Factories that make chairs and sofa frames cut hundreds of curved parts a day from plywood and solid boards, often on bandsaws and from paper patterns. We build woodworking machines and want to offer them a CNC router with an automatic board loader. One operator should run it, and nobody should have to lift boards. The first machines go to pilot customers, so they must be repairable with parts that can be bought locally.

Boards arrive on floor pallets. They are cut singly or stacked, right through their thickness, and finished parts should come out at the operator's side. The air is full of wood dust and reaches 40 °C, and the machine works two shifts. The site provides extraction, compressed air and light curtains for open moving parts.

We have a general machine works with cutting, forming, welding, turning, coating and assembly. Our own machining centres take pieces up to about one metre. Foundries, moulders, extruders, heat treaters and large-part machinists are within reach.

| Subject | Target or limit |
|---|---|
| Volume | 60 a year |
| Stock | sheets 1220 × 2440 mm; stack to 180 mm and 250 kg |
| Loader | 150 kg a lift; one board in 40 s; empties a 144 mm high pallet |
| Contour feed | 12 m/min, both along and across the board |
| Contour error | ±0.3 mm in a 54 mm stack |
| Space, doors shut, including loader travel | 6.5 × 4.5 × 4.0 m (length, width, height) |
| Mass | 4.5 t at most |
| Supply | 380 V three-phase, 25 kW; air at 0.6 MPa |
| Extraction | 120 mm hoses |
| Stopping and electrics | ISO 13850, IEC 60204-1 |
| Price ex works | about USD 60,000 |

## Design

**What the cut and the boards demand**

I design for a 430 N cut with a 12 mm cutter in 54 mm of plywood. The feed must also move a 250 kg stack. At 2 m/s² that takes:
- 0.50 kN to accelerate the stack
- 0.74 kN for sliding at a friction of 0.3
- 0.41 kN for drag under the hold-down
- 0.43 kN for the cut

The sum is 2.08 kN, or about 2.7 kN with a carriage of some 300 kg.

**Decisions**

1. **The board moves and the cutter only crosses.** A moving gantry over a fixed table would make a shorter machine. But it needs an enclosure longer than the 2440 mm sheet, and a sacrificial table under every through cut. Here the cutter works on one line, in a cabin 1140 mm deep. The outfeed table ends at x = 372 and the bed's wear strips start at 410. The 12 mm cutter runs in that gap, 10 mm below the board, and touches neither. Parts slide out at the front. There an arm could reach the cutter and loose parts could fly out, so the outlet needs a guard-locked tunnel with heavy flaps and a belt floor, which rolls aside to give access to the hatch. Its length has to be worked out, within 6.5 − 5.63 + 0.30 = 1.17 m, as the desk already stands 0.30 m out.

2. **Three grippers hold the rear edge.** Vacuum under the sheet would lose its seal as the parts come free.
   - Each 100 mm cylinder gives 0.6 MPa × 7854 mm² × 115 mm = 542 N m at the lever, or about 1.3 kN at the pads 420 mm out.
   - Upright edges on the cheeks push the board. Pulling back relies on friction: 3 × 1.26 kN × 2 faces × 0.3 = 2.3 kN at the weakest lever angle, against 2.08 kN. That margin is under a tenth and rests on a guessed friction, so the grip isn't shown: it must be measured, and the acceleration lowered or larger cylinders fitted if it falls short.
   - The lower jaw stands 0.5 mm above the strips, which keeps the clamp force inside the gripper. A 10° ramp slides it under the board.

3. **Racks for the long feed, a screw for the short one.** A 40 mm screw about 3.7 m long may turn at roughly 375 rpm, and a 20 mm lead at 15 m/min needs 750. The Y screw has 1660 mm between supports, which by the same rule allows about 1,860 rpm. The carriage has a rack and servo at each end. A single drive, pushing on a rack 868 mm off centre, would put about 2.7 kN × 868 / 112 / 2 = 10 kN sideways on each guide block.

4. **A stiff bridge, because the cutter already bends.** The gantry beam is 200 × 300 × 10 tube on 180 × 180 × 8 columns. Even with the whole cut on one column, that column bends less than 0.01 mm. The cutter bends about 0.03 mm, taken as a plain rod loaded 48 mm from the nut. More steel would gain little. A rubber roller 220 mm behind the cutter presses the stack with 2 × 0.15 MPa × 3117 mm² = 0.94 kN, plus about 0.44 kN from the weight of the hold-down: 1.38 kN in all.

5. **A one-piece lifting column on the bed's rear.** A robot standing there would need 2.8 m of reach to the pile's centre, at more than 150 kg, and would take too much of the price. A telescopic column saves height but adds a second guide stage, and the 4 m limit doesn't require it.
   - The rear edge of the board lies 60 mm ahead of the parked jaws. With a 2500 mm board of 150 kg, the front suction bar therefore carries 1.3 kN.
   - That bar holds 26 cells × 2490 mm² × 0.06 MPa = 3.9 kN. A 0.7 mm throttle in each cell limits the leak under narrow boards.
   - The arm's blocks are only 270 mm apart on each rail, so its rack lies beside the front rail, near the load.

6. **Few kinds of drive.** Two servo types serve six motors, and two rail sizes serve every axis. This helps both price and spares.

| Axis | Needs | Continuous drive force |
|---|---|---|
| X | 2.7 kN | 2 × 9.55 N m × 10 × 0.92 / 30 mm = 5.9 kN |
| Y | about 0.8 kN | 9.55 × 2π × 0.9 / 20 mm = 2.7 kN |
| Z | about 0.7 kN | 7.16 × 2π × 0.9 / 10 mm = 4.0 kN |
| Traverse | about 560 kg × 2 m/s² = 1.1 kN | 2.9 kN |
| Lift | about 340 kg: 3.3 kN, 4.0 when accelerating at 2 m/s² | 7.16 × 20 × 0.92 / 30 mm = 4.4 kN |

   The moving masses are estimates. Z and lift have 15 N m spring brakes. On the lift that holds 15 × 20 / 0.03 m = 10 kN. A board centred 674 mm ahead of the lift rails loads each of their blocks with about 1.8 kN. The 12 kW spindle gives 9.5 N m at 12,000 rpm, and the cut takes 430 N × 6 mm = 2.6 N m.

7. **Electrics in a closed bay under the bed.** A separate cabinet would take floor space and lengthen most cables. The bay has a gasketed cover, membrane cable entries, two filter fans and two exit filters. Energy chains serve the carriage, saddle, loader arm and column. The first three lie in trays. A fixed conduit takes the loader arm's cables up the stand.

8. **A stop must not drop anything.** The drives brake first, then torque goes off and the brakes close. Stop valves keep the jaws and roller where they are, and the vacuum stays on. If the site's air fails, though, a lifted board can fall: an air tank behind a check valve must run the ejector until the loader has set the board down, and only then may low air stop the loader. Where a stop or a power cut keeps the loader still, the tank must last until an alarm that needs no mains has cleared the floor beneath. Guard locks hold the side doors and hatch until the spindle is still.

**How it is made at 60 a year**

- **Bed, gantry, stand, arm:** sawn S235 tube and laser-cut plate, welded. Castings would need large patterns and add mass.
- **Rail and rack seats:** mostly 16 mm bar, milled to 12.5 after welding and stress relief. The large frames go to a contractor because they exceed our machines. Rail pads get a 2.5 mm datum ledge.
- **Cabin, covers, console:** laser-cut and folded sheet, on a tube frame in the cabin, powder-coated. No dedicated forming tools are needed.
- **Saddle and Z slide:** plate ground to 18.5 mm on both faces.
- **Gripper cheeks, backs, lower jaws:** blackened steel. Their dowel holes are reamed together, so each gripper's four pieces stay a numbered set.
- **Wear strips and table:** phenolic laminate, screwed on and replaceable.
- **Suction bars and frame profiles:** sawn 6063 extrusions.
- **Bought:** rails, racks, ball screws, reducers, servos, spindle, cylinders, ejector, energy chains, controls.

**Building it up and getting back in**

1. Weld, machine and paint the bed; level and anchor it; fit out the bay.
2. Fit strips, X rails and racks, then the carriage with its drives and grippers.
3. Bolt down and dowel the gantry; add the Y drive, hold-down, saddle, Z slide and spindle, then the table.
4. Erect the loader stand; lower on the arm and column; bolt on the suction frame.
5. Hang the chains, lower the cabin over the gantry, then run cables and hoses.

Each rack reducer slides 1.5 mm either way on a jack screw to set its mesh. A lubricator oils the ball nuts; guide blocks are greased by hand. The fan panel unscrews to open the bay.

**Verdict against the brief**

- **Volume:** suits 60 a year; no piece needs a mould or casting pattern, though the suction bar's section needs an extrusion die.
- **Stock:** size met, weight open until the grip is measured, and a 180 mm stack has room to pass: columns stand 1380 mm apart, the jaws open about 203 mm and the outlet's top is 1058 − 870 = 188 mm above the board plane. With the roller pressing, the strips carry 2.45 + 1.38 = 3.8 kN. Even if one support bar took it all, midway over its 780 mm span, it would see 3800 N × 780 mm / 4 / 42,500 mm³ = 17 MPa. Cutting a 180 mm stack is to be tested: it needs a longer cutter, run under 8000 rpm at a light feed.
- **Loader, 150 kg:** met by calculation: the lift drive gives 4.4 kN against 4.0, and the front bar holds 3.9 kN against 1.3.
- **Loader, 40 s:** to be tested. Travel at full speed takes about 17 s, before acceleration and gripping.
- **Loader, pallet:** met; the foam reaches 85 mm above the floor.
- **Feed:** met, 15 m/min on X and Y.
- **Contour error:** to be tested; cutter bending, gear play and the sideways give of a board gripped up to 2.4 m behind the cutter decide it.
- **Space:** width and height met, length open. It is 5.63 × 3.94 × 3.52 m as drawn, with a sheet on the loader and travel to the buffers, but a tunnel long enough to be safe must still be shown to fit within the 6.5 m.
- **Mass:** rated at 3.9 t, which is my piece-by-piece estimate and under 4.5 t; to be weighed. The tunnel, hood, air tank and cooler aren't in it, and must fit in the 0.6 t left.
- **Power:** met; at the forces above and at full speed the axes take about 2.9 kW together, beside the spindle's 12 kW. That leaves about 10 kW for losses and controls.
- **Air and extraction:** air met; the air unit is G1/2 and works at 0.6 MPa. Extraction not met: two 120 mm ports serve the hopper, but nothing draws at the cutter until the hood adds a third.
- **Dust and 40 °C:** heat not met, dust to be tested. An estimated 870 W in 160 m³/h of air warms the bay by up to 17 K, to about 57 °C, where many drives must be derated. A closed cooling unit, rated in a 40 °C room for well over that estimate, must replace the fans, clear of the pile and with the exit filters blanked off, and hold the bay at 40 °C; it draws on the spare 10 kW.
- **Stopping and electrics:** not met while a failure of the site's air can drop a board; the rest is to be tested.
- **Two shifts:** not shown; the lives of guides, screws, racks and reducers must be worked out from the loads above.
- **One operator, local parts:** the loader lifts the boards, but whether one person keeps up is to be tested. Local sources for the bought parts must be checked for each pilot customer.
- **Price:** not costed, which must be done before release. Welded tube, folded sheet, shared drives and the simple loader serve it.

Trade-offs I accept, save where a change is named:
- The outlet is 188 mm high above the board plane, 8 mm more than the thickest stack. At 138 mm the hatch would be 50 mm taller, but thicker stacks could reach only about 350 mm past the cutter, and their parts would have to leave through the hatch. The higher outlet also gives an arm more room, which the tunnel's length must allow for.
- The roller must be up for the carriage's last 180 mm, and the last 200 mm or so of each board, in and just ahead of the jaws, can't reach the cutter. The buyer has yet to say whether that offcut is acceptable.
- There is no dust hood or outfeed hold-down, and most of the table's slot area lies ahead of the hopper. Stray dust harms lungs and can burn, so the cutter needs a brush hood on a third 120 mm hose. Nothing holds a part as its last cut frees it, so the hood must carry a hold-down too.
- Every pile must stand at least 1020 mm from the bed's middle, as boards lifted even from a low one pass the carriage drive, which reaches 1010 mm. A floor stop must set this; the model lacks it.
- Racks and pinions are open and rely on the site's light curtains.
- The suction bars' end caps are glued, so they don't come off for cleaning. If tests show that the blow-off can't keep the 0.7 mm throttles clear, the caps must be screwed on over gaskets.
- Cable grips need proving on the first machine. One exit filter is hard to get at, until the cooler makes it needless.

To do next; the model that follows has none of this yet:
1. Work out the tunnel's length, the mount of the hood with its hold-down and the run of its hose, and the air tank's volume from the ejector's use and the time to clear the floor. Draw them, the floor stop for the piles and the alarm that needs no mains. Release waits for these.
2. Draw the cooler in place of the fans. Release waits for this too.

design.py (build123d, millimetres) builds the pieces and their assembly, and ends with product, the parts list, where each made piece names the folder of its shop programs. Its other words: bodies: what moves as one, the first standing still; joins: how the copies of a body hold; joints: a tree, each at 0 in the pose drawn; stops: copies that meet at the end of a range; loops: pins that close a linkage; couples: gears, screws, belts and cables; springs: their two ends; cables: drawn only; order: each copy with the way it comes from, and how far; show: about six seconds of the product at work; carries: the load of its use; yearly: how many are made in a year; spec: the ratings, loads, sizes and flows of such a product; drives: what moves each axis; tools: tool points with their payload; tolerances: datums, sizes and fits that matter, by piece. Part 1 of 7:

FILE: design.py
"""Feed-through CNC contour router for wood, with gripper carriage and two-axis vacuum loader.

x runs along the bed from the cabin's front, y across from the bed's middle, z up from the floor.
"""
from contextlib import contextmanager
from math import acos, atan2, ceil, cos, degrees, pi, radians, sin, tan

from build123d import *


# ======================================================================== sizes
T2, T3, T5, T6, T10, T13, T16, T19 = 1.9, 3.04, 4.76, 6.35, 9.53, 12.7, 15.88, 19.05  # stock sheet and plate
BEND_R = {T2: 2, T3: 3.5, T5: 6, T6: 7}
SLIDE_T = 18.5  # loose plates, ground from T19
PAD_STOCK, PAD, LEDGE, FACED = 16, 12.5, 2.5, 16  # welded pads, their datum ledge, and welded T19 plates: 3 or more comes off after welding
CLEAR = {3: 3.4, 4: 4.5, 5: 5.5, 6: 6.6, 8: 9, 10: 11, 12: 13.5, 16: 17.5}
PITCH = {3: 0.5, 4: 0.7, 5: 0.8, 6: 1, 8: 1.25, 10: 1.5, 12: 1.75, 16: 2}
RIVET_HOLE, RIVET_THREAD = {4: 6, 5: 7, 6: 9, 8: 11}, {4: (3, 8), 5: (4, 10), 6: (5, 13), 8: (5, 14)}  # blind rivet nuts in thin walls
TAP_DEPTH, EDGE = {6: 16, 8: 18, 10: 22}, 0.5  # blind tapped holes and broken edges of turned pieces
SHEET_EDGE = 0.3  # cut edges of sheet and plate that a hand meets are broken so much; the break isn't drawn
SIDES = (-1, 1)  # near, far

# Bed. Tubes are (width, height, wall).
BED_FRONT, BED_REAR, BED_HALF, BED_TOP = 60, 5330, 870, 730
BED_BEAM, BED_POST, BED_TIE, SUPPORT, MULLION_W = (180, 120, 8), (180, 180, 6), (120, 120, 5), (60, 120, 4), 30
BEAM_Y = BED_HALF - BED_BEAM[0] / 2
BED_INSIDE = 2 * (BED_HALF - BED_BEAM[0])
POST_X = (600, 1040, 3140, 5240)
TIE_X = (190, 640, 1420, 2200, 2980, 3760, 4540, 4860, 5240)
SILL_Z = 165
BAY_LOW, BAY_HIGH = SILL_Z + BED_TIE[1] / 2, BED_TOP - BED_BEAM[1]
BAY_H, BAY_Z, BAY_L = BAY_HIGH - BAY_LOW, (BAY_HIGH + BAY_LOW) / 2, POST_X[3] - POST_X[2] - BED_POST[0]
BAY_X = [(POST_X[k] + POST_X[k + 1]) / 2 for k in (1, 2)]
TOE, TOE_H, LEVEL_X = 75, 70, -128
SOLE_Z, LEVEL_PAD, LEVEL_L, ANCHOR_Y = 12, (70, 10), 70, 48  # the feet stand on levelling pads and take M12 floor anchors
PANEL_Y, PANEL_GAP = BED_HALF - 4, 3
MULLION_X = (-BAY_L / 2 + MULLION_W / 2, 0, BAY_L / 2 - MULLION_W / 2)
PANEL_SCREW_Z = 165
PANEL_HOLES = [(x, s * PANEL_SCREW_Z) for x in MULLION_X for s in SIDES]
FAN_X, FAN_SIZE, FAN_CUT, FAN_PITCH, FAN_DEPTH = (-500, 500), 204, 170, 188, 80
SUPPORT_Y, SUPPORT_X = (-565, -300, -140, 140, 300, 565), (410, 4690)
STRIP_T, STRIP_SINK = 20, 14.4  # countersinks for ISO 10642 M6
STRIP_HOLES = [(-2100 + 840 * k, 0) for k in range(6)]
BOARD_Z = BED_TOP + SUPPORT[1] + STRIP_T
TABLE_X, TABLE_HALF, BEARER_Y, BEARER_PITCH = (60, 372), 850, (-780, -260, 260, 780), 220
BEARER_HOLES = [(s * BEARER_PITCH / 2, 0) for s in SIDES]
TABLE_HOLES = [(x, y) for x, _ in BEARER_HOLES for y in BEARER_Y]
TABLE_SLOT, TABLE_SLOT_ANGLE, TABLE_LEAD = (220, 12), 30, 3
TABLE_SLOT_Y = [field + 50 * k for field in (-520, 0, 520) for k in range(-3, 4)]
HOPPER_W, HOPPER_L, HOPPER_H, DUCT_D, DUCT_WALL, DUCT_L, DUCT_DROP = TIE_X[1] - TIE_X[0] - BED_TIE[0], 1360, 330, 120, 2, 100, 262
SLOPE_ANGLE, SLOPE_DROP = 35, 320  # a ridge in the hopper sheds the chips to a port at each end
WORK_W, WORK_T, WORK_REAR, WORK_BOW = 1220, 54, 2600, 120  # three layers of 18 plywood

# Guides: rail width, height, hole pitch, screw, counterbore and its depth; block width, length, height, hole pitch, thread depth (HGR/HGH series)
GUIDE = {25: dict(w=23, h=22, pitch=60, screw=6, bore=11, sunk=9, block_w=48, block_l=84, high=40, holes=35, deep=8),
         30: dict(w=28, h=26, pitch=80, screw=8, bore=14, sunk=12, block_w=60, block_l=97, high=45, holes=40, deep=10)}
RAIL_END, RAIL_PAD_W, RACK_PAD_W, PAD_GAP = 20, 50, 30, 4
MODULE, PINION_TEETH, RACK_SIZE, RACK_SCREW, RACK_SUNK = 2, 30, 24, 8, 7
PINION_HUB, PINION_SET = (45, 38), 31
TOOTH, PINION_R = pi * MODULE, MODULE * PINION_TEETH / 2
MESH = RACK_SIZE - MODULE + PINION_R  # from the rack's back to the pinion's axis
BACKLASH, MESH_SET, JACK_W, JACK_Z, JACK_GAP, JACK_L = 0.04, 1.5, 30, 20, 3.5, 25  # each reducer slides 1.5 either way on a jack screw

# Ends of travel. Each _RANGE below is the controller's. The limit switch trips TRIP past it, and the buffer stands OVERRUN past it.
# From full speed, with 10 ms of delay and the rotors' inertia, X stops in 7, Y in 10, Z in 5, the traverse in 21 and the lift in 8.
TRIP, OVERRUN = 8, {"X": 20, "Y": 20, "Z": 15, "traverse": 35, "lift": 20}
STOP_W, STOP_H, BUFFER_D, BUFFER_L, BUFFER_AT = 40, 38, 25, 25, (0, 24)
SWITCH_W, SWITCH_H, SWITCH_TAIL, SWITCH_EAR, SWITCH_GAP, SWITCH_HOLES = 18, 10, 23, 6, 2.5, [(14, -5.5), (14, 5.5)]
STOP_GAP = STOP_W / 2 + BUFFER_L + T19 / 2  # from a stop block's middle to the striker's, when they meet

# Drives: 130 servo flange (110 pilot, M8 on 145), size 120 planetary flange (80 pilot, M10 on 100)
SERVO_SQ, SERVO_PILOT, SERVO_PCD, SERVO_SHAFT, SERVO_OUT, SERVO_FLANGE = 130, 110, 145, 22, 55, 14
SERVO_L, BRAKE_SERVO_L, SERVO_PLUGS = 200, 230, ((-14, 80, -105), (14, 80, -105))  # power, encoder
ROTOR_D, ROTOR_Z = 62, (-110, -30)
SERVO_NM, BRAKE_SERVO_NM, GEAR_YIELD, SCREW_YIELD, AIR = 9.55, 7.16, 0.92, 0.9, 0.6  # N m, N m, efficiencies, MPa
GEAR_D, GEAR_PILOT, GEAR_PCD, GEAR_SHAFT, GEAR_OUT, GEAR_ARM = 115, 80, 100, 25, 65, 130
INPUT_SET, SERVO_KEY = 40, SERVO_SHAFT / 2 + 2.5  # the set screw that bears on the motor's key
SERVO_KEY_W, KEY_FIT, KEY_RELIEF = 6, 0.02, 0.15  # room at each flank: in a keyed hub, and in a clamp hub that only passes the key
GEAR_L = {10: 130, 20: 175}  # by ratio: from the output face to the motor's axis
SUPPORT_AXIS, FIXED_L, FLOAT_L, SUPPORT_PITCH, SUPPORT_SEAT = 48, 42, 30, 85, 59  # BK25 and BF25
FIXED_HOLES = [(s * SUPPORT_PITCH / 2, z) for s in SIDES for z in (10, 32)]
FLOAT_HOLES = [(s * SUPPORT_PITCH / 2, FLOAT_L / 2) for s in SIDES]
LOCKNUT_L, COUPLING_AT, COUPLING_L, SCREW_END, MOTOR_PLATE_AT = 15, 62, 70, 97, 137  # from the fixed support's inner face
NUT_FLANGE, NUT_SPARE = 14, 10
Y_SCREW = dict(d=40, lead=20, nut=63, nut_l=100, flange=93, flats=70, pcd=78, bolts=(-45, -15, 15, 45), housing=60)  # DIN 69051-5 form B, hole pattern 2
Z_SCREW = dict(d=32, lead=10, nut=50, nut_l=90, flange=80, flats=62, pcd=65, bolts=(-45, 0, 45), housing=50)  # hole pattern 1

# X: gripper carriage. Its own x counts from the beam's front face.
CARRIAGE_X, X_RANGE = 3260, (-2250, 1280)
X_RAIL_Y, X_RAIL_L, X_RAIL_X, X_BLOCKS = 735, 3800, 2800, (-32, 80)
X_RACK_TEETH, X_RACK_X, X_RACK_Y = 640, 3300, BED_HALF - RACK_SIZE
X_STOP_Y, X_STRIKER, X_LEAD_X = 800, 60, (900, 4705)
BEAM_WAY_Y, BEAM_WAY_Z, AIR_WAY_Y = (770, 730), 1005, 110  # cable and hose holes of the carriage beam
X_PLATE_Z = BED_TOP + PAD + GUIDE[30]["high"]
CARRIAGE_BEAM, CARRIAGE_LEG, CARRIAGE_HALF, CARRIAGE_TOP = (150, 150, 8), (200, 150, 8), 820, 1125
CARRIAGE_Z = CARRIAGE_TOP - CARRIAGE_BEAM[1] / 2
LEG_H = CARRIAGE_TOP - CARRIAGE_BEAM[1] - X_PLATE_Z - FACED
LEG_COVER, LEG_HOLE, LEG_SCREWS = (160, 126), 25, [(a * 70, b * 54) for a in SIDES for b in SIDES]
X_PINION = (535, X_RACK_Y + MESH)
BOX_X, BOX_OUT, BOX_Z = (152, 630), 1010, (750, 1055)
WEB_X, WEB_H = (BOX_X[0] + T2, BOX_X[1] - T2), BOX_Z[1] - T2 - X_PLATE_Z - FACED
BOX_SCREWS, BOX_SIDE_SCREW = (-170, 170), 840

# Grippers. Their own x counts from the beam's front face, their z from the board plane.
GRIPPER_Y, CHEEK_GAP, BACK_T, JAW_LEAD, JAW_RAMP = (-440, 0, 440), 133, 24, 4, 10
BACK_Z, BACK_BOLTS, BACK_SCREWS = (110, 250), [(s * 30, z) for s in SIDES for z in (135, 225)], (147, 180, 213)
BACK_DOWELS, LOWER_JAW_DOWELS, CHEEK_DOWEL, DOWEL_DEPTH = (123, 237), ((-505, -21), (-460, -21)), (10, 24), 16
TRUNNION_SPAN, TRUNNION_L = 132, 25  # ISO 15552, bore 100
PIVOT, TRUNNION, ROD_PIN, JAW_PAD = (-60, 130), (-175, 253), (-175, 85), (-480, 85)
PIVOT_D, PIVOT_BUSH_D, TRUNNION_D, JAW_PAD_D, JAW_PAD_L = 20, 25, 25, 50, 28
JAW_TIP, JAW_THROAT, LOWER_JAW_L, LOWER_JAW_H, LOWER_JAW_SCREWS = -520, -420, 110, 38, ((-485, -21), (-435, -21))
JAW_PROUD = 0.5  # the lower jaws lift the board's edge off the strips, so that the clamp force stays inside the gripper
PIVOT_PLAY, BUSH_PRESS, PIVOT_BUSH_L = 0.1, 0.07, CHEEK_GAP - 0.6
LOWER_JAW_AT = [(x, z + JAW_PROUD) for x, z in LOWER_JAW_SCREWS]
JAW_RANGE = (-8.2, 19.6)
BIG_CYLINDER = dict(bore=100, cap=112, rods=84, rod=25, length=215, piston=43, pin=20, nut=16, screw=10)  # SC100 x 100
LONG_CYLINDER = dict(bore=63, cap=75, rods=56, rod=20, length=360, piston=28, pin=16, nut=12, screw=8)  # SC63 x 260
CAP_L, GRIP_ROD_L, REED = 36, 243, (12, 28, 8)  # the position switch on each barrel: wide, long, high

# Gantry and Y
GANTRY_X, GANTRY_Z, GANTRY_HALF = 600, 1490, 1000
GANTRY_BEAM, GANTRY_COLUMN = (200, 300, 10), (180, 180, 8)
GANTRY_MID, GANTRY_TOP = GANTRY_X + GANTRY_BEAM[0] / 2, GANTRY_Z + GANTRY_BEAM[1] / 2
GANTRY_BASE, GANTRY_BOLTS, GANTRY_DOWELS = (280, 196), [(a * 116, b * 55) for a in SIDES for b in SIDES], [(-116, 0), (116, 0)]
COLUMN_LOW = BED_TOP + 2 * FACED
COLUMN_H = GANTRY_Z - GANTRY_BEAM[1] / 2 - COLUMN_LOW
END_BOLTS, END_DOWELS = [(s * 65, z) for s in SIDES for z in (40, 110)], [(s * 65, 75) for s in SIDES]  # from the beam's axis
CUTTER_Y, Y_HALF = 720, 750
Y_RANGE = (-Y_HALF - CUTTER_Y, Y_HALF - CUTTER_Y)
Y_RAIL_L, Y_RAIL_Z, Y_BLOCK = 1990, 105, 170
Y_SCREW_X, Y_SCREW_Z = 690, GANTRY_TOP + PAD + SUPPORT_AXIS
Y_FIXED = MOTOR_PLATE_AT - GANTRY_HALF - FACED
Y_THREAD = 2 * (Y_HALF + OVERRUN["Y"]) + Y_SCREW["nut_l"] + 2 * NUT_SPARE
Y_NUT = Y_FIXED + NUT_SPARE + Y_HALF + OVERRUN["Y"]  # its flange's outer face, from the saddle's middle
SADDLE_BACK = GANTRY_X - PAD - GUIDE[30]["high"]
SADDLE_FRONT = SADDLE_BACK - SLIDE_T
Y_HOUSING_H, Y_HOUSING_HOLES = 84, [(a * 26, 30 + b * 16) for a in SIDES for b in SIDES]

# Z. y counts from the saddle's middle.
Z_RANGE = (-15, 345)  # the collet nut from 60 to 420 over the board plane
Z_RAIL_L, Z_RAIL_Y, Z_RAIL_Z, Z_BLOCKS = 640, 110, 1460, (1220, 1370)
SLIDE_BACK = SADDLE_FRONT - GUIDE[25]["high"]
SADDLE_Z, SLIDE_Z, Z_STRIKER = (1135, 1785), (1090, 1420), 1300
Z_SCREW_X, Z_SCREW_Y, Z_FIXED = SADDLE_FRONT - SUPPORT_AXIS, -265, 1575
Z_THREAD = Z_RANGE[1] - Z_RANGE[0] + 2 * OVERRUN["Z"] + Z_SCREW["nut_l"] + NUT_SPARE + 5  # its lower end is free: it turns at 1000 rpm and whirls at 4500
Z_NUT = Z_FIXED - NUT_SPARE - Z_RANGE[1] - OVERRUN["Z"]
Z_HOUSING_HOLES = [(reach, 25 + s * 12) for reach in (70, 105) for s in SIDES]
Z_PLATE_SCREWS = (-80, 80, 105)
SPINDLE_SQ, SPINDLE_Z, SPINDLE_L, SPINDLE_NOSE = 150, 1080, 350, 135
SPINDLE_HOLES = [(s * 55, z) for s in SIDES for z in (40, 175, 310)]
# The cutter suits the stock. This one first bends at 1000 Hz, against 300 Hz of running, and bears 290 MPa under a cut of 430 N.
# The longest, for 200 stock, stands 210 out; the controller's tool table keeps it under 8000 rpm, at a light feed.
CUTTER_X, CUTTER_D, CUTTER_L, CUTTER_FLUTES, CUTTER_OUT = SLIDE_BACK - SLIDE_T - SPINDLE_SQ / 2, 12, 130, 70, 85

# Hold-down. Its own x and z count from the roller's axis.
ROLLER_X, ROLLER_D, SLEEVE_WALL, ROLLER_TUBE, ROLLER_HALF = 610, 72, 5.9, (60, 4), 612
ROLLER_Z = BOARD_Z + WORK_T + ROLLER_D / 2
HOLD_RANGE = (5 - WORK_T, 265 - WORK_T)  # raised, it clears the jaws, which stand 254 high when wide open
HOLD_BEAM, HOLD_BEAM_AT, HOLD_PIN, HOLD_HALF = (60, 60, 6), (20, 78), (235, 185), 638
HOLD_RAIL_X = GANTRY_MID + GANTRY_COLUMN[0] / 2 + PAD  # both rails lie in one plane behind the columns, which leave 1380 clear
HOLD_RAIL_L, HOLD_RAIL_Z, HOLD_BLOCKS, HOLD_WING_H, HOLD_DECK_Z = 460, 1107, (30, 120), 150, 1440
HUB_L, HUB_LIP, HUB_SPIGOT, HUB_BORE, AXLE_COLLAR = 45, 32, 51.7, 40, 26
BEARING, AXLE_SEAT, HUB_SEAT = (20, 47, 14), 20.01, 46.98  # 6204, on k5 and in N7
AXLE_L = HOLD_HALF - T16 - ROLLER_HALF

# Loader stand
UPRIGHT, UPRIGHT_X, UPRIGHT_Y = (150, 250, 8), 5015, 650
UPRIGHT_FRONT, BASE_TOP = UPRIGHT_X - UPRIGHT[1] / 2, BED_TOP + 2 * T19
STAND_BASE, STAND_BOLTS = (590, 240), [(x, s * y) for x, y in ((-240, 95), (170, 70), (260, 70)) for s in SIDES]
GUSSET, GUSSET_Y, RIB, RIB_X = (160, 270), 55, (42, 70), (-90, 0, 90)
STAND_TIE, STAND_TIE_Z = (100, 100, 5), (950, 1345)
FRAME_X, FRAME_Y, FRAME_LOW, FRAME_H = (3450, 5140), (-1315, 775), 1655, 100
FRAME_TOP, FRAME_Z, FRAME_MID, FRAME_W = FRAME_LOW + FRAME_H, FRAME_LOW + FRAME_H / 2, sum(FRAME_Y) / 2, FRAME_Y[1] - FRAME_Y[0]
FRONT_BEAM, REAR_BEAM, SIDE_BEAM, MIDDLE_X = (100, FRAME_H, 6), (250, FRAME_H, 8), (80, FRAME_H, 5), 3850
SIDE_BRACE, SIDE_BRACE_ANGLE, SIDE_BRACE_Z = (200, 100, 6), 53, 1030
FRONT_BRACE, FRONT_BRACE_ANGLE = (80, 60, 4), 20
SIDE_BRACE_L = (FRAME_LOW - SIDE_BRACE_Z) / sin(radians(SIDE_BRACE_ANGLE))
FRONT_BRACE_L = (UPRIGHT_FRONT - MIDDLE_X - FRONT_BEAM[0] / 2) / cos(radians(FRONT_BRACE_ANGLE))

# Loader arm. Its own y counts from the column's middle.
LOADER_Y, TRAVERSE_RANGE, PICK = -1220, (-390, 1250), -380
T_RAIL_X, T_RAIL_L, T_BLOCKS = (3490, 5010), 2080, (385, 655)
T_RACK_TEETH, T_PAD_DROP = 300, 24
T_RACK_X = FRAME_X[0] + FRONT_BEAM[0] + RACK_PAD_W / 2 - RACK_SCREW  # beside the front rail, so that the arm is pushed near its centre of mass
ARM_PLATE_Z = FRAME_TOP + PAD + GUIDE[25]["high"]
ARM_TUBE, ARM_TUBE_Y, ARM_REAR = (80, 120, 5), (240, 800), 5100
ARM_MID = sum(ARM_TUBE_Y) / 2
ARM_PLATE_W = ARM_TUBE_Y[1] - ARM_TUBE_Y[0] + ARM_TUBE[0]
ARM_BEAM, ARM_BEAM_Y = (100, 120, 6), (-154, 1340)
ARM_Z, ARM_TOP = ARM_PLATE_Z + FACED + ARM_TUBE[1] / 2, ARM_PLATE_Z + FACED + ARM_TUBE[1]
HEAD_BACK = T_RAIL_X[0] - ARM_BEAM[0] / 2
HEAD_FRONT = HEAD_BACK - FACED
HEAD_Y, HEAD_Z, HEAD_SCREW_Z = (-160, 513), (1710, 2085), (1746, 1896, 2046)
ELBOW_Y, ELBOW_OUT, ELBOW_THREAD = 1275, 42, 32
HOOD_X, HOOD_Y, HOOD_Z, HOOD_R, HOOD_NOTCH = 3065, (300, HEAD_Y[1] + T2), (1720, 2295), 160, (3236, 1975)
HOOD_SCREWS, HOOD_POST_D = ((3200, 1830), (3220, 1950)), 16

# Lift column
LIFT_RANGE = (-1255, 0)
LIFT_RAIL_L, LIFT_RAIL_Y, LIFT_RAIL_Z, LIFT_BLOCKS = 1780, 80, 2580, (1760, 2030)
MAST_W, MAST_D, MAST_TOP = 250, 180, 3495
MAST_BACK = HEAD_FRONT - GUIDE[25]["high"]
MAST_FRONT = MAST_BACK - PAD - MAST_D
MAST_HOLE_D, MAST_OVAL, MAST_OVAL_X, MAST_HOLE_Z = 155, (120, 75), 70, [1780 + 222 * k for k in range(8)]
MAST_WING, LIFT_STOP_Y, LIFT_LEAD_D, LIFT_LEAD_Y, LIFT_LEAD_Z = 172, 140, 16, 110, (1790, 3240)  # the back plate stands out for the stops
LIFT_RACK_TEETH, LIFT_RACK_X, LIFT_RACK_Z, LIFT_PINION_Z = 240, 3355, 2550, 1890
LIFT_GEAR_Y = MAST_W / 2 + PAD + GEAR_OUT - 1
DIAPHRAGM_Z = (2020, 2480, 2940)
MAST_BOLTS = [(a * 55, b * 85) for a in SIDES for b in SIDES]
LINK_PITCH, LINK_W, LINK_H, LINK_PIN, CHAIN_Y, CHAIN_X = 66, 100, 50, (14, 8), -220, 3560
CHAIN_SPAN, LINK_TURN, LIFT_AHEAD = 255, 30, 11 * LINK_PITCH  # between a chain's runs; a link's turn in the bend; from the lift's fixed pin to its moving one
CHAIN_LINKS = {"lift": 19, "X": 34, "Y": 19, "traverse": 20}
ANCHOR_H, ANCHOR_HOLES, ANCHOR_WAY = 45, [(0, -32), (0, 32)], (32, 44)
SEAT_WAY = (42, 48)  # the steel under a chain's end stands back, so that cables touch only the plastic
SHELF_X, SHELF_Y, SHELF_DROP = (3350, 3765), (-278, -70), 130
SHELF_SCREWS = [(T_RAIL_X[0] + a * 25, y) for a in SIDES for y in (-135, -90)]
BRACKET_CLIPS, MAST_CLIPS = [(-50, -25), (35, -25)], [(105, 2040), (105, 1995), (-14, 1900), (14, 1900), (-66, 2140)]  # screws of the hose clips behind, seen from the front
BRACKET_X, BRACKET_SCREW_Z, BRACKET_OUT, BRACKET_DROP = (3222, 3335), 2745, 54, 62

# Suction frame
PROFILE, PROFILE_CORE, PROFILE_X, PROFILE_Y, PROFILE_TOP = 80, 46, (2450, 3990), 190, 1613
SLOT_AT, SLOT_W, SLOT_LIP, SLOT_ROOM = 20, 8.2, 4.5, (20, 9)  # 80 x 80 profile, slot 8
MAST_FOOT = PROFILE_TOP + T13
MAST_LOW = MAST_FOOT + T13
MAST_X = (MAST_FRONT + MAST_BACK) / 2
DECK, DECK_WAY, DECK_WAY_D, DECK_BOLTS = (660, 460), (-165, 120), 40, [(x, s * (PROFILE_Y + SLOT_AT)) for x in (-290, -100, 100, 290) for s in SIDES]
BAR_X, BAR_L, BAR_W, BAR_H, BAR_TOP, FOAM_T, BAR_CAP_T = (2570, 3915), 980, 190, 46, 1401, 15, 10
BAR_WALL, BAR_ROOF, BAR_GROOVE, BAR_PORT, NIPPLE_H = 5, 9, (3, 8), 455, 26
SUCTION_HOLES = [(70 * k, s * 45) for k in range(-6, 7) for s in SIDES]
THROTTLE_D = 0.7  # an open cell leaks 3.7 l/min; the 25 that a 600 wide board leaves open take 92 of the ejector's 120
# The stack stands with its rear edge on a laser line at LOAD_EDGE, within 50: each board then comes down ahead of the parked jaws.
# The front bar carries 1.3 kN of a 150 kg board, and holds 3.9 kN.
LOAD_EDGE, LOAD_L = CARRIAGE_X + X_RANGE[1] + JAW_TIP - 60, 2500
LASER_REACH, LASER_Z, LASER_L = 30, 1690, (20, 35)  # under and over its tab
HANGER_Y, HANGER_TRAVEL, HANGER_W, HANGER_REACH, HANGER_DROP = 305, 25, 120, 120, 80
FOOT_L, FOOT_W, FOOT_H, FOOT_EAR, FOOT_DOME, FOOT_PITCH, FOOT_BORE, FOOT_SUNK = 160, 50, 50, 10, 100, 136, 18, 25
FOOT_SCREWS = [(0, 40), (-24, 30)]  # in the front, for hose clips
HANGER_ROD_D, HANGER_NECK_D, HANGER_PLAY, COLLAR = 26, 20, 0.1, (36, 5)
HANGER_BUSH, BUSH_PCD, BUSH_ANGLES = (70, 8, 44, 48), 57, (90, 210, 330)  # flange and its thickness, body and length
SPRING_OD, SPRING_WIRE, SPRING_FREE = 42, 4, 125
SPRING_L = PROFILE_TOP - T6 - HANGER_BUSH[3] - BAR_TOP - FOOT_H
HANGER_L = PROFILE_TOP - BAR_TOP - FOOT_H
STALK_X, STALK_D, STALK_L, STALK_STUD, STALK_NECK, STALK_RELIEF = 3305, 30, 85, 11, 6.2, 2.5
PROBE_L, PROBE_STEM, PROBE_STROKE = 50, 22, 35

# Cabin
CABIN_D, CABIN_HALF, CABIN_H, CABIN_R, SKIRT_H = 1140, 1670, 2000, 150, 225
EAVES = CABIN_H - T2
SEAM_Y, REAR_OPENING, REAR_LINTEL = 1340, 1060, 1400
REAR_FITTING_Y, REAR_FITTINGS = 1400, {"Stop button": 1250, "Fence socket": 400}  # heights on each side
STUD = (40, 40, 4)
TIE_SCREW_X, TIE_H, TIE_SLOT = 1160, 80, 59
STUD_TOP, STUD_X, STUD_Y = EAVES - STUD[1], T2 + STUD[0] / 2, SEAM_Y + 15
SKIRT_SCREW_Z = 210
SKIRT_SIDE_SCREWS = [172 + 220 * k for k in range(5)]
SKIRT_FRONT_SCREWS = [(STUD_Y, SKIRT_SCREW_Z), (STUD_Y, 110), (STUD_Y, 20), (1475, SKIRT_SCREW_Z)]
SKIRT_REAR_SCREWS = (1160, 1570)
SKIRT_SLOTS, SKIRT_SLOT, SKIRT_SLOT_PITCH, SKIRT_SLOT_Z, SKIRT_SLOT_ANGLE, SKIRT_ARCH = 21, (105, 15), 122, 132, 40, (1145, 1050, 48)
CONSOLE_Y, CONSOLE_OUT, CONSOLE_R = (-SEAM_Y, -680), 70, 50
CONSOLE_MID, CONSOLE_W, CONSOLE_LOW = sum(CONSOLE_Y) / 2, CONSOLE_Y[1] - CONSOLE_Y[0], SKIRT_H + 2
OPENING_Y = (CONSOLE_Y[1], STUD_Y - STUD[0] / 2)
OPENING_MID, OPENING_W = sum(OPENING_Y) / 2, OPENING_Y[1] - OPENING_Y[0]
OUTLET_Z, OUTLET_EDGE, HATCH_TOP = (855, 1058), 880, 1870  # passes a stack of 180
OUTLET_GUIDE, OUTLET_GUIDE_Z = (110, 30), BOARD_Z + 3  # its length and flare
HATCH_H, HATCH_Z = HATCH_TOP - OUTLET_Z[1], (HATCH_TOP + OUTLET_Z[1]) / 2
HATCH_WINDOW, HATCH_WINDOW_AT = (1640, 595, 45), (300, 1502)
HANDLE_L, HANDLE_Z = 380, 1100
HATCH_PIVOT, STRUT_TOP, STRUT_LOW, HATCH_OPEN, PIN_D = (16, 1835), (60, 1535), (31, 1135), 75, 10  # past centre when shut
LUG_IN, STRUT_IN, STRUT_PIN_L = 17.5, 25, 30  # from the opening's edge
HATCH_DEPTH, HATCH_PLAY, STRUT_EYE, STRUT_SLEEVE_D = 26, 0.2, 8.8, 14  # the hatch shuts on the sleeves of the struts' lower pins
VENT_FIELDS, VENT_Z, VENT_PITCH, VENT_COUNT, VENT_D = (-533, 533), 646, (59, 44), (10, 5), 14
DOOR_GAP, REBATE, PANE_T, PANE_LAP = 3, (30, 3), 5, 30
GLAZING_T, PANE_HOLE, PANE_PITCH, STUD_FLANGE = 2, 8, 400, 13  # each pane is clamped on studs, in holes that let it grow 1.5 each way
LOCK, LOCK_HEAD, LOCK_HOLES, LOCK_SLOT = (40, 195, 40), 20, [(0, -45), (0, -155)], (12, 24)  # guard locks
KEY_PAD, KEY_HOLES, KEY_L, DOOR_LOCK_AT, HATCH_LOCK_AT = (20, 44), [(0, -15), (0, 15)], 65, (50, 250), (25, 1095)  # from the opening's edge
DOOR_DEPTH = T2 + REBATE[0] - REBATE[1]
SIDE_DOOR = dict(w=870, h=1350, hinges=(597, 75, -597), latches=(385, -475), latch_in=62, up=1)
SIDE_DOOR_AT, DOOR_WINDOW = (610, 1115), (450, 765, 20)
CONSOLE_DOOR = dict(w=574, h=492, hinges=(137, -137), latches=(40,), latch_in=80, up=-1)
CONSOLE_DOOR_Z, ISOLATOR_PITCH = 539, 68
HINGE_T, HINGE_HOLES, LATCH_HOLES, LATCH_D, CAM_L, CAM_W = 9, (17, 17), (30, 85), 20, 75, 34
SCREEN_PLATE, SCREEN, SCREEN_Z, SCREEN_STUDS = (590, 338), (485, 220), 1281, [(a * 200, b * 132) for a in SIDES for b in SIDES]
SCREEN_SCREWS = [(a * 280, b * 156) for a in (-1, 0, 1) for b in (-1, 0, 1) if a or b]
BUTTON_PLATE, BUTTON_Z, BUTTON_X = (570, 100), 1022, (-190, -80, 30, 140, 195)
BUTTON_SCREWS = [(a * 270, b * 38) for a in (-1, 0, 1) for b in SIDES]
DESK_TOP, DESK_T, DESK_OUT, DESK_R, DESK_PAST = 930, 28, 230, (100, 45), 30
DESK_RIB, DESK_RIB_L, DESK_RIB_Y = (35, 35, 2), 215, (-280, 0, 280)
ROOF_RIB, ROOF_RIB_Y = (40, 20, 2), 550
CORD_AT, PLUG_AT, GROMMET_D, BACK_PANEL_Z = (-1125, 826), (-33, 290), 25, (400, 1150, 1900)
LAMP_AT, LAMP_D, LAMP_TIER, LAMP_BASE, LAMP_HOLES = (80, -1165), 60, 42, 145, [(0, -20), (0, 20)]
CONSOLE_WAY_Y, CONSOLE_WAY_Z, LAMP_WAY_Z, HATCH_SWITCH_Z, DOOR_SWITCH_L, DOOR_SWITCH_IN = 30, 270, 1900, 1180, 55, 18
GLAND_H, BUTTON_HOLE = 20, 22.3  # IEC 60947-5-1, 22 mm
PENDANT_AT, PENDANT_TAIL, DIAL_AT = (-1465, 1155), 90, (0, -22)
CONTROLLER_D, BUTTON_L, ISOLATOR_D = 60, 45, 41.8  # depths behind the console's face

# Electrical bay. Units are (width, height, depth), and stand at (x from the bay's middle, z from its middle).
BAY_BACK, BAY_DEPTH, BAY_BOX_L, BAY_FLOOR = -470, 330, BAY_L - 20, SILL_Z - BED_TIE[1] / 2 - BAY_Z
EXIT_AT, GASKET_W, GASKET_T, GASKET_GAP = (108, 75), 30, 3, 2
UNITS = {"Servo drive": (85, 200, 185), "Inverter": (200, 280, 190), "Power supply": (63, 157, 114), "Breaker": (75, 140, 70),
         "Drive breaker": (54, 120, 70), "Control breaker": (36, 120, 70),
         "Contactor": (55, 125, 120), "Safety relay": (68, 115, 115), "Braking resistor": (60, 280, 40),
         "Valve island": (160, 110, 60), "Air unit": (110, 200, 70), "Lubricator": (130, 230, 120), "Ejector": (60, 170, 40),
         "Isolator switch": (70, 110, 70), "Standstill monitor": (45, 115, 115), "Earth bar": (60, 110, 30), "Dump valve": (70, 150, 70), "Stop station": (68, 104, 55)}
BAY_UNITS = {"Control breaker": [(-905, 70)], "Breaker": [(-843, 70)], "Contactor": [(-770, 70), (-700, 70)], "Safety relay": [(-632, 70)],
             "Power supply": [(-562, 70)], "Inverter": [(-380, -51)], "Drive breaker": [(-120, 70)], "Standstill monitor": [(-40, 70)],
             "Earth bar": [(-735, -60)], "Servo drive": [(85 + 120 * k, -11) for k in range(6)]}
PCB, PCB_R, PCB_T, PCB_AT, PCB_STANDOFF = (110, 80), 3, 1.6, (820, 60), 12
PCB_PLUG_H, PCB_TERMINALS = 7, {"supply": (-37, 31), "signals": (32, 31), "valves": (-32, -31)}
PCB_HOLES = [(a * 50, b * 35) for a in SIDES for b in SIDES]
WAY_L, WAY_H = {"Short": 160, "Middle": 340, "Long": 400}, 44
BAY_WAY_Z, LOW_WAY_Z = -152, -262
BAY_WAYS = {"Supply": (-705, BAY_WAY_Z, "Long"), "Inverter": (-370, LOW_WAY_Z, "Short"), "Feed": (205, BAY_WAY_Z, "Middle"),
            "Loader": (565, BAY_WAY_Z, "Middle"), "Valve": (835, BAY_WAY_Z, "Short")}  # sealed cable entries
BACK_UNITS = {"Valve island": (265, 0), "Air unit": (505, 40), "Dump valve": (625, 40), "Braking resistor": (-215, 22)}  # outside, on the bay's back
EJECTOR_X, UNIT_EAR = -230, 4

# Cables, their trays and their lugs
MAINS_D, SPINDLE_D, MOTOR_D, SIGNAL_D, CORE_D, LEAD_D, HOSE_D, OIL_D, VACUUM_D = 18, 16, 10, 7, 6, 5, 8, 4, 16
EJECTOR_HOSE_D, ARM_CONDUIT_D, CONDUIT_D = 10, 35, 46
LUG_W, LUG_HOLE, LUG_REACH, T_RISER_X, T_RISER_Z = 66, 50, 60, 5020, 1420
ARM_RUN_X, ARM_RUN_Y, ARM_RUN_Z, CHAIN_RUN_X = 4045, 340, 1795, 3700  # the cables' way under the loader arm, clear of the traverse rack and its stops
EARTH_STUD_L, BAY_EARTH, CONSOLE_EARTH, DOOR_EARTH, HATCH_EARTH = 16, ((-790, -70), (-60, -70)), (-30, 740), (22, -110, 60), (1230, 1790)
BACK_EARTH = (-220, 640)
TRAY_W, TRAY_H, TRAY_L, TRAY_BRACKET, TRAY_BRACKET_Y = 130, 40, {"X": 2200, "Y": 1660, "traverse": 1100}, (220, 100), (-500, 760)
X_TRAY_AT, Y_TRAY_AT = (BAY_X[1], BED_HALF + TRAY_W / 2, 130), (GANTRY_X + GANTRY_BEAM[0] + TRAY_BRACKET[0] - TRAY_W / 2, 20, GANTRY_TOP)
T_TRAY_AT = (FRAME_X[1] + TRAY_W / 2, 170, FRAME_LOW + 5)
CHAIN_RISE, CHAIN_FLANGE = 28, (30, 52)  # the fixed pin over its tray's floor; half the height and width of what a chain's end is screwed to
X_TOW_X, Y_TOW_Y, Y_TOW_FOOT, T_TOW_FOOT = 400, 70, (1745, 1780), (5050, 5100)
X_TOW_Z, Y_TOW_Z, T_TOW_Z = (tray[2] + T3 + CHAIN_RISE + CHAIN_SPAN for tray in (X_TRAY_AT, Y_TRAY_AT, T_TRAY_AT))

UP, DOWN, REAR, FRONT, FAR, NEAR = (0, 0, 1), (0, 0, -1), (1, 0, 0), (-1, 0, 0), (0, 1, 0), (0, -1, 0)
STEEL, SHEET, TURNING, ALUMINIUM, BRONZE = "mild steel S235", "steel DC01", "steel C45", "aluminium 6061-T6", "phosphor bronze"
WHITE, BLACK, BRIGHT, SILVER = "#e8e8e3 paint", "blackened steel", "steel", "aluminium"

# ======================================================================== features
PIECES = {}


def made(name, material=STEEL, finish=WHITE, **more):
    """Lists the piece below as one that the shop makes."""
    PIECES[name] = {"folder": name.lower().replace(" ", "_").replace("-", "_"), "material": material, "finish": finish, **more}
    return lambda function: function


def bought(name, what, finish=None, grams=None, **more):
    """Lists the piece below as one that is bought."""
    PIECES[name] = {"bought": what, **({"finish": finish, "grams": grams} if finish else {}), **more}
    return lambda function: function


def thread(d, z0, z1, points=((0, 0),), plane=Plane.XY, male=False, pitch=None):
    return [{"male": male, "d": d, "pitch": pitch or PITCH[d], "from": list(plane.from_local_coords((*p, z0))),
             "to": list(plane.from_local_coords((*p, z1)))} for p in points]


def grid(w, h, centre=(0, 0)):
    return [(centre[0] + a * w / 2, centre[1] + b * h / 2) for a in SIDES for b in SIDES]


def polar(r, angle, centre=(0, 0)):
    return (centre[0] + r * cos(radians(angle)), centre[1] + r * sin(radians(angle)))


def bolt_circle(d, centre=(0, 0), angles=(45, 135, 225, 315)):
    return [polar(d / 2, a, centre) for a in angles]


def outline(corners):
    """A polygon; a third number rounds that corner."""
    with BuildSketch(mode=Mode.PRIVATE) as sketch:
        Polygon(*[c[:2] for c in corners], align=None)
        for x, y, radius in (c for c in corners if len(c) > 2):
            fillet(sketch.vertices().sort_by_distance((x, y, 0))[0], radius)
    return sketch.sketch


def rounded(w, h, r, points=((0, 0),)):
    with BuildSketch(mode=Mode.PRIVATE) as sketch:
        with Locations(*points):
            RectangleRounded(w, h, r)
    return sketch.sketch


def slots(length, w, points=((0, 0),), angle=0):
    with BuildSketch(mode=Mode.PRIVATE) as sketch:
        with Locations(*points):
            SlotOverall(length, w, rotation=angle)
    return sketch.sketch


def circles(d, points=((0, 0),)):
    with BuildSketch(mode=Mode.PRIVATE) as sketch:
        with Locations(*points):
            Circle(d / 2)
    return sketch.sketch


def hexagon(flats):
    with BuildSketch(mode=Mode.PRIVATE) as sketch:
        RegularPolygon(flats / 2, 6, major_radius=False)
    return sketch.sketch


def bent(path, t):
    """Section of a sheet whose outside follows the path, turning left; a third number is a corner's outer radius."""
    ways = [(Vector(*b[:2]) - Vector(*a[:2])).normalized() for a, b in zip(path, path[1:])]
    lefts = [Vector(-w.Y, w.X) for w in ways]
    outer, inner = [], []
    for k, corner in enumerate(path):
        a, b = lefts[max(k - 1, 0)], lefts[min(k, len(lefts) - 1)]
        inside = Vector(*corner[:2]) + (a + b) * (t / (1 + a.dot(b)))
        radius = () if k in (0, len(path) - 1) else corner[2:] or (BEND_R[t] + t,)
        outer.append((*corner[:2], *radius))
        inner.append((inside.X, inside.Y, *[r - t for r in radius]))
    return outline(outer + inner[::-1])


def pad(sketch, z0, z1, plane=Plane.XY, mode=Mode.ADD):
    extrude(plane.offset(z0) * sketch, z1 - z0, dir=plane.z_dir, mode=mode)


def pocket(sketch, z0, z1, plane=Plane.XY):
    pad(sketch, z0, z1, plane, Mode.SUBTRACT)


def boss(d, z0, z1, points=((0, 0),), plane=Plane.XY):
    pad(circles(d, points), z0, z1, plane)


def holes(d, z0, z1, points=((0, 0),), plane=Plane.XY):
    pocket(circles(d, points), z0, z1, plane)


def dowel_holes(points, plane):
    """Blind, with the drill's point, in both ends of a piece that fills the gap between the cheeks."""
    d, floor = CHEEK_DOWEL[0], CHEEK_GAP / 2 - DOWEL_DEPTH
    with Locations(*[Location(plane) * Pos(*point) * Rot(turn, 0, 0) * Pos(0, 0, floor) for point in points for turn in (0, 180)]):
        Cylinder(d / 2, DOWEL_DEPTH, align=(Align.CENTER, Align.CENTER, Align.MIN), mode=Mode.SUBTRACT)
        Cone(0, d / 2, 0.3 * d, align=(Align.CENTER, Align.CENTER, Align.MAX), mode=Mode.SUBTRACT)


def rectangle(x0, x1, y0, y1):
    return outline([(x0, y0), (x1, y0), (x1, y1), (x0, y1)])


def turned(profile):
    """Revolves a half section of (radius, z) about z."""
    revolve(Plane.XZ * outline(profile), Axis.Z)


def countersinks(points):
    with Locations(*[(*p, STRIP_T) for p in points]):
        CounterSinkHole(CLEAR[6] / 2, STRIP_SINK / 2, counter_sink_angle=90)


def box_tube(section, length):
    """A hollow section along x, about the origin."""
    w, h, wall = section
    pad(rounded(w, h, 1.5 * wall), -length / 2, length / 2, Plane.YZ)
    pocket(rounded(w - 2 * wall, h - 2 * wall, 0.5 * wall), -length / 2, length / 2, Plane.YZ)


def pan(w, h, depth):
    """A door leaf with its face at z = 0 and four edges folded down."""
    corner = BEND_R[T2] + T2 + 1
    pad(bent([(h / 2, -depth), (h / 2, 0), (-h / 2, 0), (-h / 2, -depth)], T2), corner - w / 2, w / 2 - corner, Plane.YZ)
    pad(bent([(w / 2, -depth), (w / 2, 0), (-w / 2, 0), (-w / 2, -depth)], T2), corner - h / 2, h / 2 - corner, Plane.XZ)


def plain_tube(section, length):
    with BuildPart() as piece:
        box_tube(section, length)
        holes(6, -section[1], 0)  # vent for welding
    return piece.part


def plain_plate(sketch, t):
    with BuildPart() as piece:
        pad(sketch, 0, t)
    return piece.part


def tube_cap(section):
    return plain_plate(rounded(section[0] - 4, section[1] - 4, 1.5 * section[2] - 2), T5)


# ======================================================================== bed
@made("Bed beam")
def make_bed_beam():
    with BuildPart() as piece:
        box_tube(BED_BEAM, BED_REAR - BED_FRONT)
        holes(8, -BED_BEAM[0], BED_BEAM[0], [(TIE_SCREW_X - (BED_FRONT + BED_REAR) / 2, 0)], Plane.XZ)  # cabin tie, either hand
        holes(GROMMET_D, -BED_BEAM[1], BED_BEAM[1], [(x - (BED_FRONT + BED_REAR) / 2, 0) for x in X_LEAD_X])  # limit switch leads
        for s in SIDES:
            holes(3, 0, BED_BEAM[1], switch_holes(CARRIAGE_X + X_STRIKER - (BED_FRONT + BED_REAR) / 2, X_RANGE, s * (X_STOP_Y - BEAM_Y), -s))
    return piece.part


@made("Bed post")
def make_bed_post():
    return plain_tube(BED_POST, BAY_HIGH - SOLE_Z - T16)


@made("Cross tie")
def make_cross_tie():
    return plain_tube(BED_TIE, BED_INSIDE)


@made("Long sill")
def make_long_sill():
    return plain_tube(BED_TIE, BAY_L)


@made("Short sill")
def make_short_sill():
    return plain_tube(BED_TIE, POST_X[1] - POST_X[0] - BED_POST[0])


@made("Bed beam cap")
def make_bed_beam_cap():
    return tube_cap(BED_BEAM)


@made("Foot plate")
def make_foot_plate():
    half = BED_POST[0] / 2
    with BuildPart() as piece:
        pad(outline([(-half - TOE, -half, 5), (half, -half, 5), (half, half, 5), (-half - TOE, half, 5)]), 0, T16)
        holes(16, 0, T16, [(LEVEL_X, 0)])
        holes(CLEAR[12], 0, T16, [(LEVEL_X, s * ANCHOR_Y) for s in SIDES])
    return piece.part


def gusset(w, h, t):
    return plain_plate(outline([(0, 0), (w, 0), (w, 8), (8, h), (0, h)]), t)


@made("Toe gusset")
def make_toe_gusset():
    return gusset(TOE - 5, TOE_H, T10)


@made("Mullion")
def make_mullion():
    with BuildPart() as piece:
        pad(rectangle(-BAY_H / 2, BAY_H / 2, -MULLION_W / 2, MULLION_W / 2), -MULLION_W, 0)
        holes(5, -14, 0, [(s * PANEL_SCREW_Z, 0) for s in SIDES])
    return piece.part


def bed_panel(fans):
    with BuildPart() as piece:
        pad(rounded(BAY_L - 2 * PANEL_GAP, BAY_H - 2 * PANEL_GAP, 4), -T2, 0)
        holes(CLEAR[5] + 1, -T2, 0, PANEL_HOLES)
        for x in fans:
            pocket(rounded(FAN_CUT, FAN_CUT, 3, [(x, 0)]), -T2, 0)
            holes(CLEAR[5], -T2, 0, grid(FAN_PITCH, FAN_PITCH, (x, 0)))
    return piece.part


@made("Bed panel", SHEET)
def make_bed_panel():
    return bed_panel(())


@made("Fan panel", SHEET)
def make_fan_panel():
    return bed_panel(FAN_X)


@made("Support bar")
def make_support_bar():
    with BuildPart() as piece:
        box_tube(SUPPORT, SUPPORT_X[1] - SUPPORT_X[0])
        holes(RIVET_HOLE[6], 0, SUPPORT[1], STRIP_HOLES)
    return piece.part


@made("Wear strip", "phenolic laminate", "black plastic")
def make_wear_strip():
    half = (SUPPORT_X[1] - SUPPORT_X[0]) / 2
    with BuildPart() as piece:
        pad(rectangle(-half, half, -SUPPORT[0] / 2, SUPPORT[0] / 2), 0, STRIP_T)
        countersinks(STRIP_HOLES)
    return piece.part


@made("Table bearer")
def make_table_bearer():
    with BuildPart() as piece:
        box_tube(SUPPORT, TABLE_X[1] - TABLE_X[0] - 10)
        holes(RIVET_HOLE[6], 0, SUPPORT[1], BEARER_HOLES)
    return piece.part


@made("Outfeed table", "phenolic laminate", "black plastic")
def make_outfeed_table():
    """The edge that the board arrives at is chamfered."""
    edge = (TABLE_X[1] - TABLE_X[0]) / 2
    with BuildPart() as piece:
        pad(rounded(TABLE_X[1] - TABLE_X[0], 2 * TABLE_HALF, 15), 0, STRIP_T)
        pocket(slots(*TABLE_SLOT, [(0, y) for y in TABLE_SLOT_Y], TABLE_SLOT_ANGLE), 0, STRIP_T)
        pocket(outline([(edge, STRIP_T - TABLE_LEAD), (edge, STRIP_T), (edge - TABLE_LEAD, STRIP_T)]), -TABLE_HALF, TABLE_HALF, Plane.XZ)
        countersinks(TABLE_HOLES)
    return piece.part


HOPPER_PATH = [(-HOPPER_W / 2, 0), (-HOPPER_W / 2, 100 - HOPPER_H), (100 - HOPPER_W / 2, -HOPPER_H),
               (HOPPER_W / 2 - 100, -HOPPER_H), (HOPPER_W / 2, 100 - HOPPER_H), (HOPPER_W / 2, 0)]


@made("Hopper", SHEET)
def make_hopper():
    with BuildPart() as piece:
        pad(bent(HOPPER_PATH, T2), -HOPPER_L / 2, HOPPER_L / 2, Plane.XZ)
    return piece.part


@made("Hopper slope", SHEET)
def make_hopper_slope():
    """x runs down from the ridge."""
    half, knee, foot = HOPPER_W / 2 - T2, (HOPPER_H - 108) / sin(radians(SLOPE_ANGLE)), SLOPE_DROP / sin(radians(SLOPE_ANGLE))
    return plain_plate(outline([(0, -half), (knee, -half), (foot, 100 - half), (foot, half - 100), (knee, half), (0, half)]), T2)


@made("Hopper outlet", SHEET)
def make_hopper_outlet():
    with BuildPart() as piece:
        pad(outline(HOPPER_PATH), 0, T2)
        holes(DUCT_D - 2 * DUCT_WALL, 0, T2, [(0, -DUCT_DROP)])
    return piece.part

@made("Dust port")
def make_dust_port():
    """Takes a 120 hose of the site's extraction, which leaves the cabin by the 190 gap between the bed and the rear wall."""
    with BuildPart() as piece:
        boss(DUCT_D, 0, DUCT_L, plane=Plane.YZ)
        holes(DUCT_D - 2 * DUCT_WALL, 0, DUCT_L, plane=Plane.YZ)
    return piece.part


def unit_holes(name, centre=(0, 0)):
    return [(centre[0], centre[1] + s * (UNITS[name][1] / 2 - 7)) for s in SIDES]


BAY_HOLES = [p for name, centres in BAY_UNITS.items() for centre in centres for p in unit_holes(name, centre)]
BACK_HOLES = [p for name, centre in BACK_UNITS.items() for p in unit_holes(name, centre)]


@made("Bay box", SHEET)
def make_bay_box():
    """Back, roof and floor of the electrical bay; the units stand on z = 0."""
    with BuildPart() as piece:
        pad(bent([(BAY_FLOOR - T3, BAY_DEPTH), (BAY_FLOOR - T3, -T3), (BAY_H / 2, -T3), (BAY_H / 2, BAY_DEPTH)], T3), -BAY_BOX_L / 2, BAY_BOX_L / 2, Plane.YZ)
        holes(RIVET_HOLE[5], -T3, 0, BAY_HOLES + BACK_HOLES)
        holes(4.2, -T3, 0, [(PCB_AT[0] + x, PCB_AT[1] + y) for x, y in PCB_HOLES])
        for x, z, size in BAY_WAYS.values():
            pocket(slots(WAY_L[size], WAY_H, [(x, z)]), -T3, 0)
    return piece.part


@made("Bay end", SHEET)
def make_bay_end():
    """x runs from the bay's back, past the sill to the mullion."""
    sill, front, low, high = BAY_BACK + BED_HALF - BED_TIE[0], BAY_BACK + PANEL_Y - T2 - GASKET_GAP - MULLION_W, BAY_FLOOR - T3, BAY_H / 2
    with BuildPart() as piece:
        pad(outline([(-T3, low, 5), (sill, low), (sill, -high), (front, -high), (front, high), (-T3, high, 5)]), -T3 / 2, T3 / 2)
        pocket(rounded(FAN_CUT, FAN_CUT, 3, [EXIT_AT]), -T3, T3)
        holes(CLEAR[5], -T3, T3, grid(FAN_PITCH, FAN_PITCH, EXIT_AT))
    return piece.part


@made("Seal rail")
def make_seal_rail():
    """Between the bay's mullions, above and below: the cover's gasket bears on it."""
    return rebate(MULLION_X[2] - MULLION_W, False)


def chain_tray(axis):
    half = TRAY_W / 2
    with BuildPart() as piece:
        pad(bent([(-half, TRAY_H), (-half, 0), (half, 0), (half, TRAY_H)], T3), -TRAY_L[axis] / 2, TRAY_L[axis] / 2, Plane.YZ)
    return piece.part


@made("X tray", SHEET)
def make_x_tray():
    return chain_tray("X")


@made("Y tray", SHEET)
def make_y_tray():
    return chain_tray("Y")


@made("Traverse tray", SHEET)
def make_traverse_tray():
    return chain_tray("traverse")


@made("Tray bracket")
def make_tray_bracket():
    return gusset(*TRAY_BRACKET, T5)


@made("Conduit lug")
def make_conduit_lug():
    """The conduit passes the origin; the foot lies toward -x."""
    return plain_plate(circles(LUG_W) + rectangle(-LUG_REACH, 0, -LUG_W / 2, LUG_W / 2) - circles(LUG_HOLE), T6)


def chain_lug(corners):
    """x is up. A chain's end is screwed to z = 0, and its cables pass the origin."""
    with BuildPart() as piece:
        pad(outline(corners), -T10, 0)
        pocket(rounded(*SEAT_WAY, 8), -T10, 0)
        holes(6, -T10, 0, ANCHOR_HOLES)
    return piece.part


@made("Chain lug")
def make_chain_lug():
    high, half = CHAIN_FLANGE
    return chain_lug([(-CHAIN_RISE, -half), (high, -half, 8), (high, half, 8), (-CHAIN_RISE, half)])


@made("X tow arm")
def make_x_tow_arm():
    """Hangs from the far carriage plate."""
    (high, half), top = CHAIN_FLANGE, X_PLATE_Z - X_TOW_Z
    return chain_lug([(-high, -half, 8), (high, -half, 20), (top, -high), (top, high), (high, half, 20), (-high, half, 8)])


@made("Y tow arm")
def make_y_tow_arm():
    """Reaches from the saddle's back over the ball screw and the hold-down cylinders."""
    (high, half), reach, (low, top) = CHAIN_FLANGE, Y_TRAY_AT[0] - SADDLE_BACK, (z - Y_TOW_Z for z in Y_TOW_FOOT)
    return chain_lug([(-high, -half, 8), (high, -half, 8), (high, 2 * half, 40), (top, reach), (low, reach), (-high, half, 20)])


@made("Traverse tow arm")
def make_traverse_tow_arm():
    """Stands on the arm's rear plate."""
    (high, half), low, (front, rear) = CHAIN_FLANGE, ARM_PLATE_Z + FACED - T_TOW_Z, (x - T_TRAY_AT[0] for x in T_TOW_FOOT)
    return chain_lug([(low, front), (high, -2 * half, 40), (high, half, 8), (-high, half, 8), (-high, -half, 20), (low, rear)])


# ======================================================================== seats for rails and racks, end stops
def rail_holes(size, length):
    pitch = GUIDE[size]["pitch"]
    last = round((length - 2 * RAIL_END) / pitch)
    return [(pitch * (k - last / 2), 0) for k in range(last + 1)]


def rack_holes(teeth, y=0):
    last = teeth // 20 - 1
    return [(20 * TOOTH * (k - last / 2), y) for k in range(last + 1)]


def seat_bar(length, w, screw, points, drop=0):
    with BuildPart() as piece:
        pad(rectangle(-length / 2, length / 2, -w / 2, w / 2), -drop, PAD)
        holes(screw, 0, PAD, points)
    return piece.part


def rail_pad(size, length, past=0):
    """The rail is pushed against the ledge, which is milled with its seat."""
    half = length / 2 + past
    with BuildPart() as piece:
        add(seat_bar(2 * half, RAIL_PAD_W, GUIDE[size]["screw"], rail_holes(size, length)))
        pad(rectangle(-half, half, GUIDE[size]["w"] / 2, RAIL_PAD_W / 2), PAD, PAD + LEDGE)
    return piece.part


def rack_pad(teeth, past=0, drop=0):
    return seat_bar(round(teeth * TOOTH) + 2 * past, RACK_PAD_W, 6, rack_holes(teeth), drop)


@made("X rail pad")
def make_x_rail_pad():
    """Two lie end to end under each rail, and likewise under each rack."""
    return rail_pad(30, X_RAIL_L / 2 - RAIL_END, RAIL_END - PAD_GAP / 2)


@made("Y rail pad")
def make_y_rail_pad():
    return rail_pad(30, Y_RAIL_L)


@made("Hold-down rail pad")
def make_hold_down_rail_pad():
    return rail_pad(25, HOLD_RAIL_L)


@made("Traverse rail pad")
def make_traverse_rail_pad():
    return rail_pad(25, T_RAIL_L)


@made("X rack pad")
def make_x_rack_pad():
    return rack_pad(X_RACK_TEETH // 2, -PAD_GAP / 2)


@made("Traverse rack pad")
def make_traverse_rack_pad():
    """Welded along the front beam's rear face, between the side beams."""
    return rack_pad(T_RACK_TEETH, drop=T_PAD_DROP)


@made("Lift rack pad")
def make_lift_rack_pad():
    return rack_pad(LIFT_RACK_TEETH)


@made("Fixed support pad")
def make_fixed_support_pad():
    return seat_bar(130, RAIL_PAD_W, 10, [(x, z - FIXED_L / 2) for x, z in FIXED_HOLES])


@made("Floating support pad")
def make_floating_support_pad():
    return seat_bar(130, RAIL_PAD_W, 10, [(x, 0) for x, _ in FLOAT_HOLES])


def full_travel(axis, span):
    """From buffer to buffer."""
    return (span[0] - OVERRUN[axis], span[1] + OVERRUN[axis])


def trips(span):
    """Where the two limit switches lie along an axis, from the striker as drawn."""
    return [end + s * (STOP_W / 2 + TRIP) for s, end in zip(SIDES, span)]


def switch_holes(striker, span, across, tail):
    """Their screws, as (along, across); tail is the side on which the leads leave."""
    return [(striker + trip + v, across + tail * u) for trip in trips(span) for u, v in SWITCH_HOLES]


@made("Stop block")
def make_stop_block():
    with BuildPart() as piece:
        pad(outline([(-STOP_W / 2, 0), (STOP_W / 2, 0), (STOP_W / 2, STOP_H, 4), (-STOP_W / 2, STOP_H, 4)]), -T19 / 2, T19 / 2)
        holes(8, -T19, T19, [BUFFER_AT])
    return piece.part


def striker_bar(room):
    """Passes over the limit switch and keeps it covered up to the buffer. room: from its own plate to the face that the switch lies on."""
    with BuildPart() as piece:
        pad(rectangle(-STOP_W / 2, STOP_W / 2, 0, room - SWITCH_H - SWITCH_GAP), -STOP_W / 2, STOP_W / 2)
    return piece.part


@made("Striker")
def make_striker():
    return striker_bar(GUIDE[25]["high"])


@made("Long striker")
def make_long_striker():
    return striker_bar(PAD + GUIDE[30]["high"])


@made("Traverse striker")
def make_traverse_striker():
    return striker_bar(PAD + GUIDE[25]["high"])


def block_holes(size, centres):
    return [p for c in centres for p in grid(GUIDE[size]["holes"], GUIDE[size]["holes"], c)]


def reducer_seat(centre, toward):
    """A slot for the pilot, at that angle, and wide bolt holes: the pinion is set into mesh along it."""
    pocket(slots(GEAR_PILOT + 0.5 + 2 * MESH_SET, GEAR_PILOT + 0.5, [centre], toward), 0, T19)
    holes(10.5 + 2 * MESH_SET, 0, T19, bolt_circle(GEAR_PCD, centre))
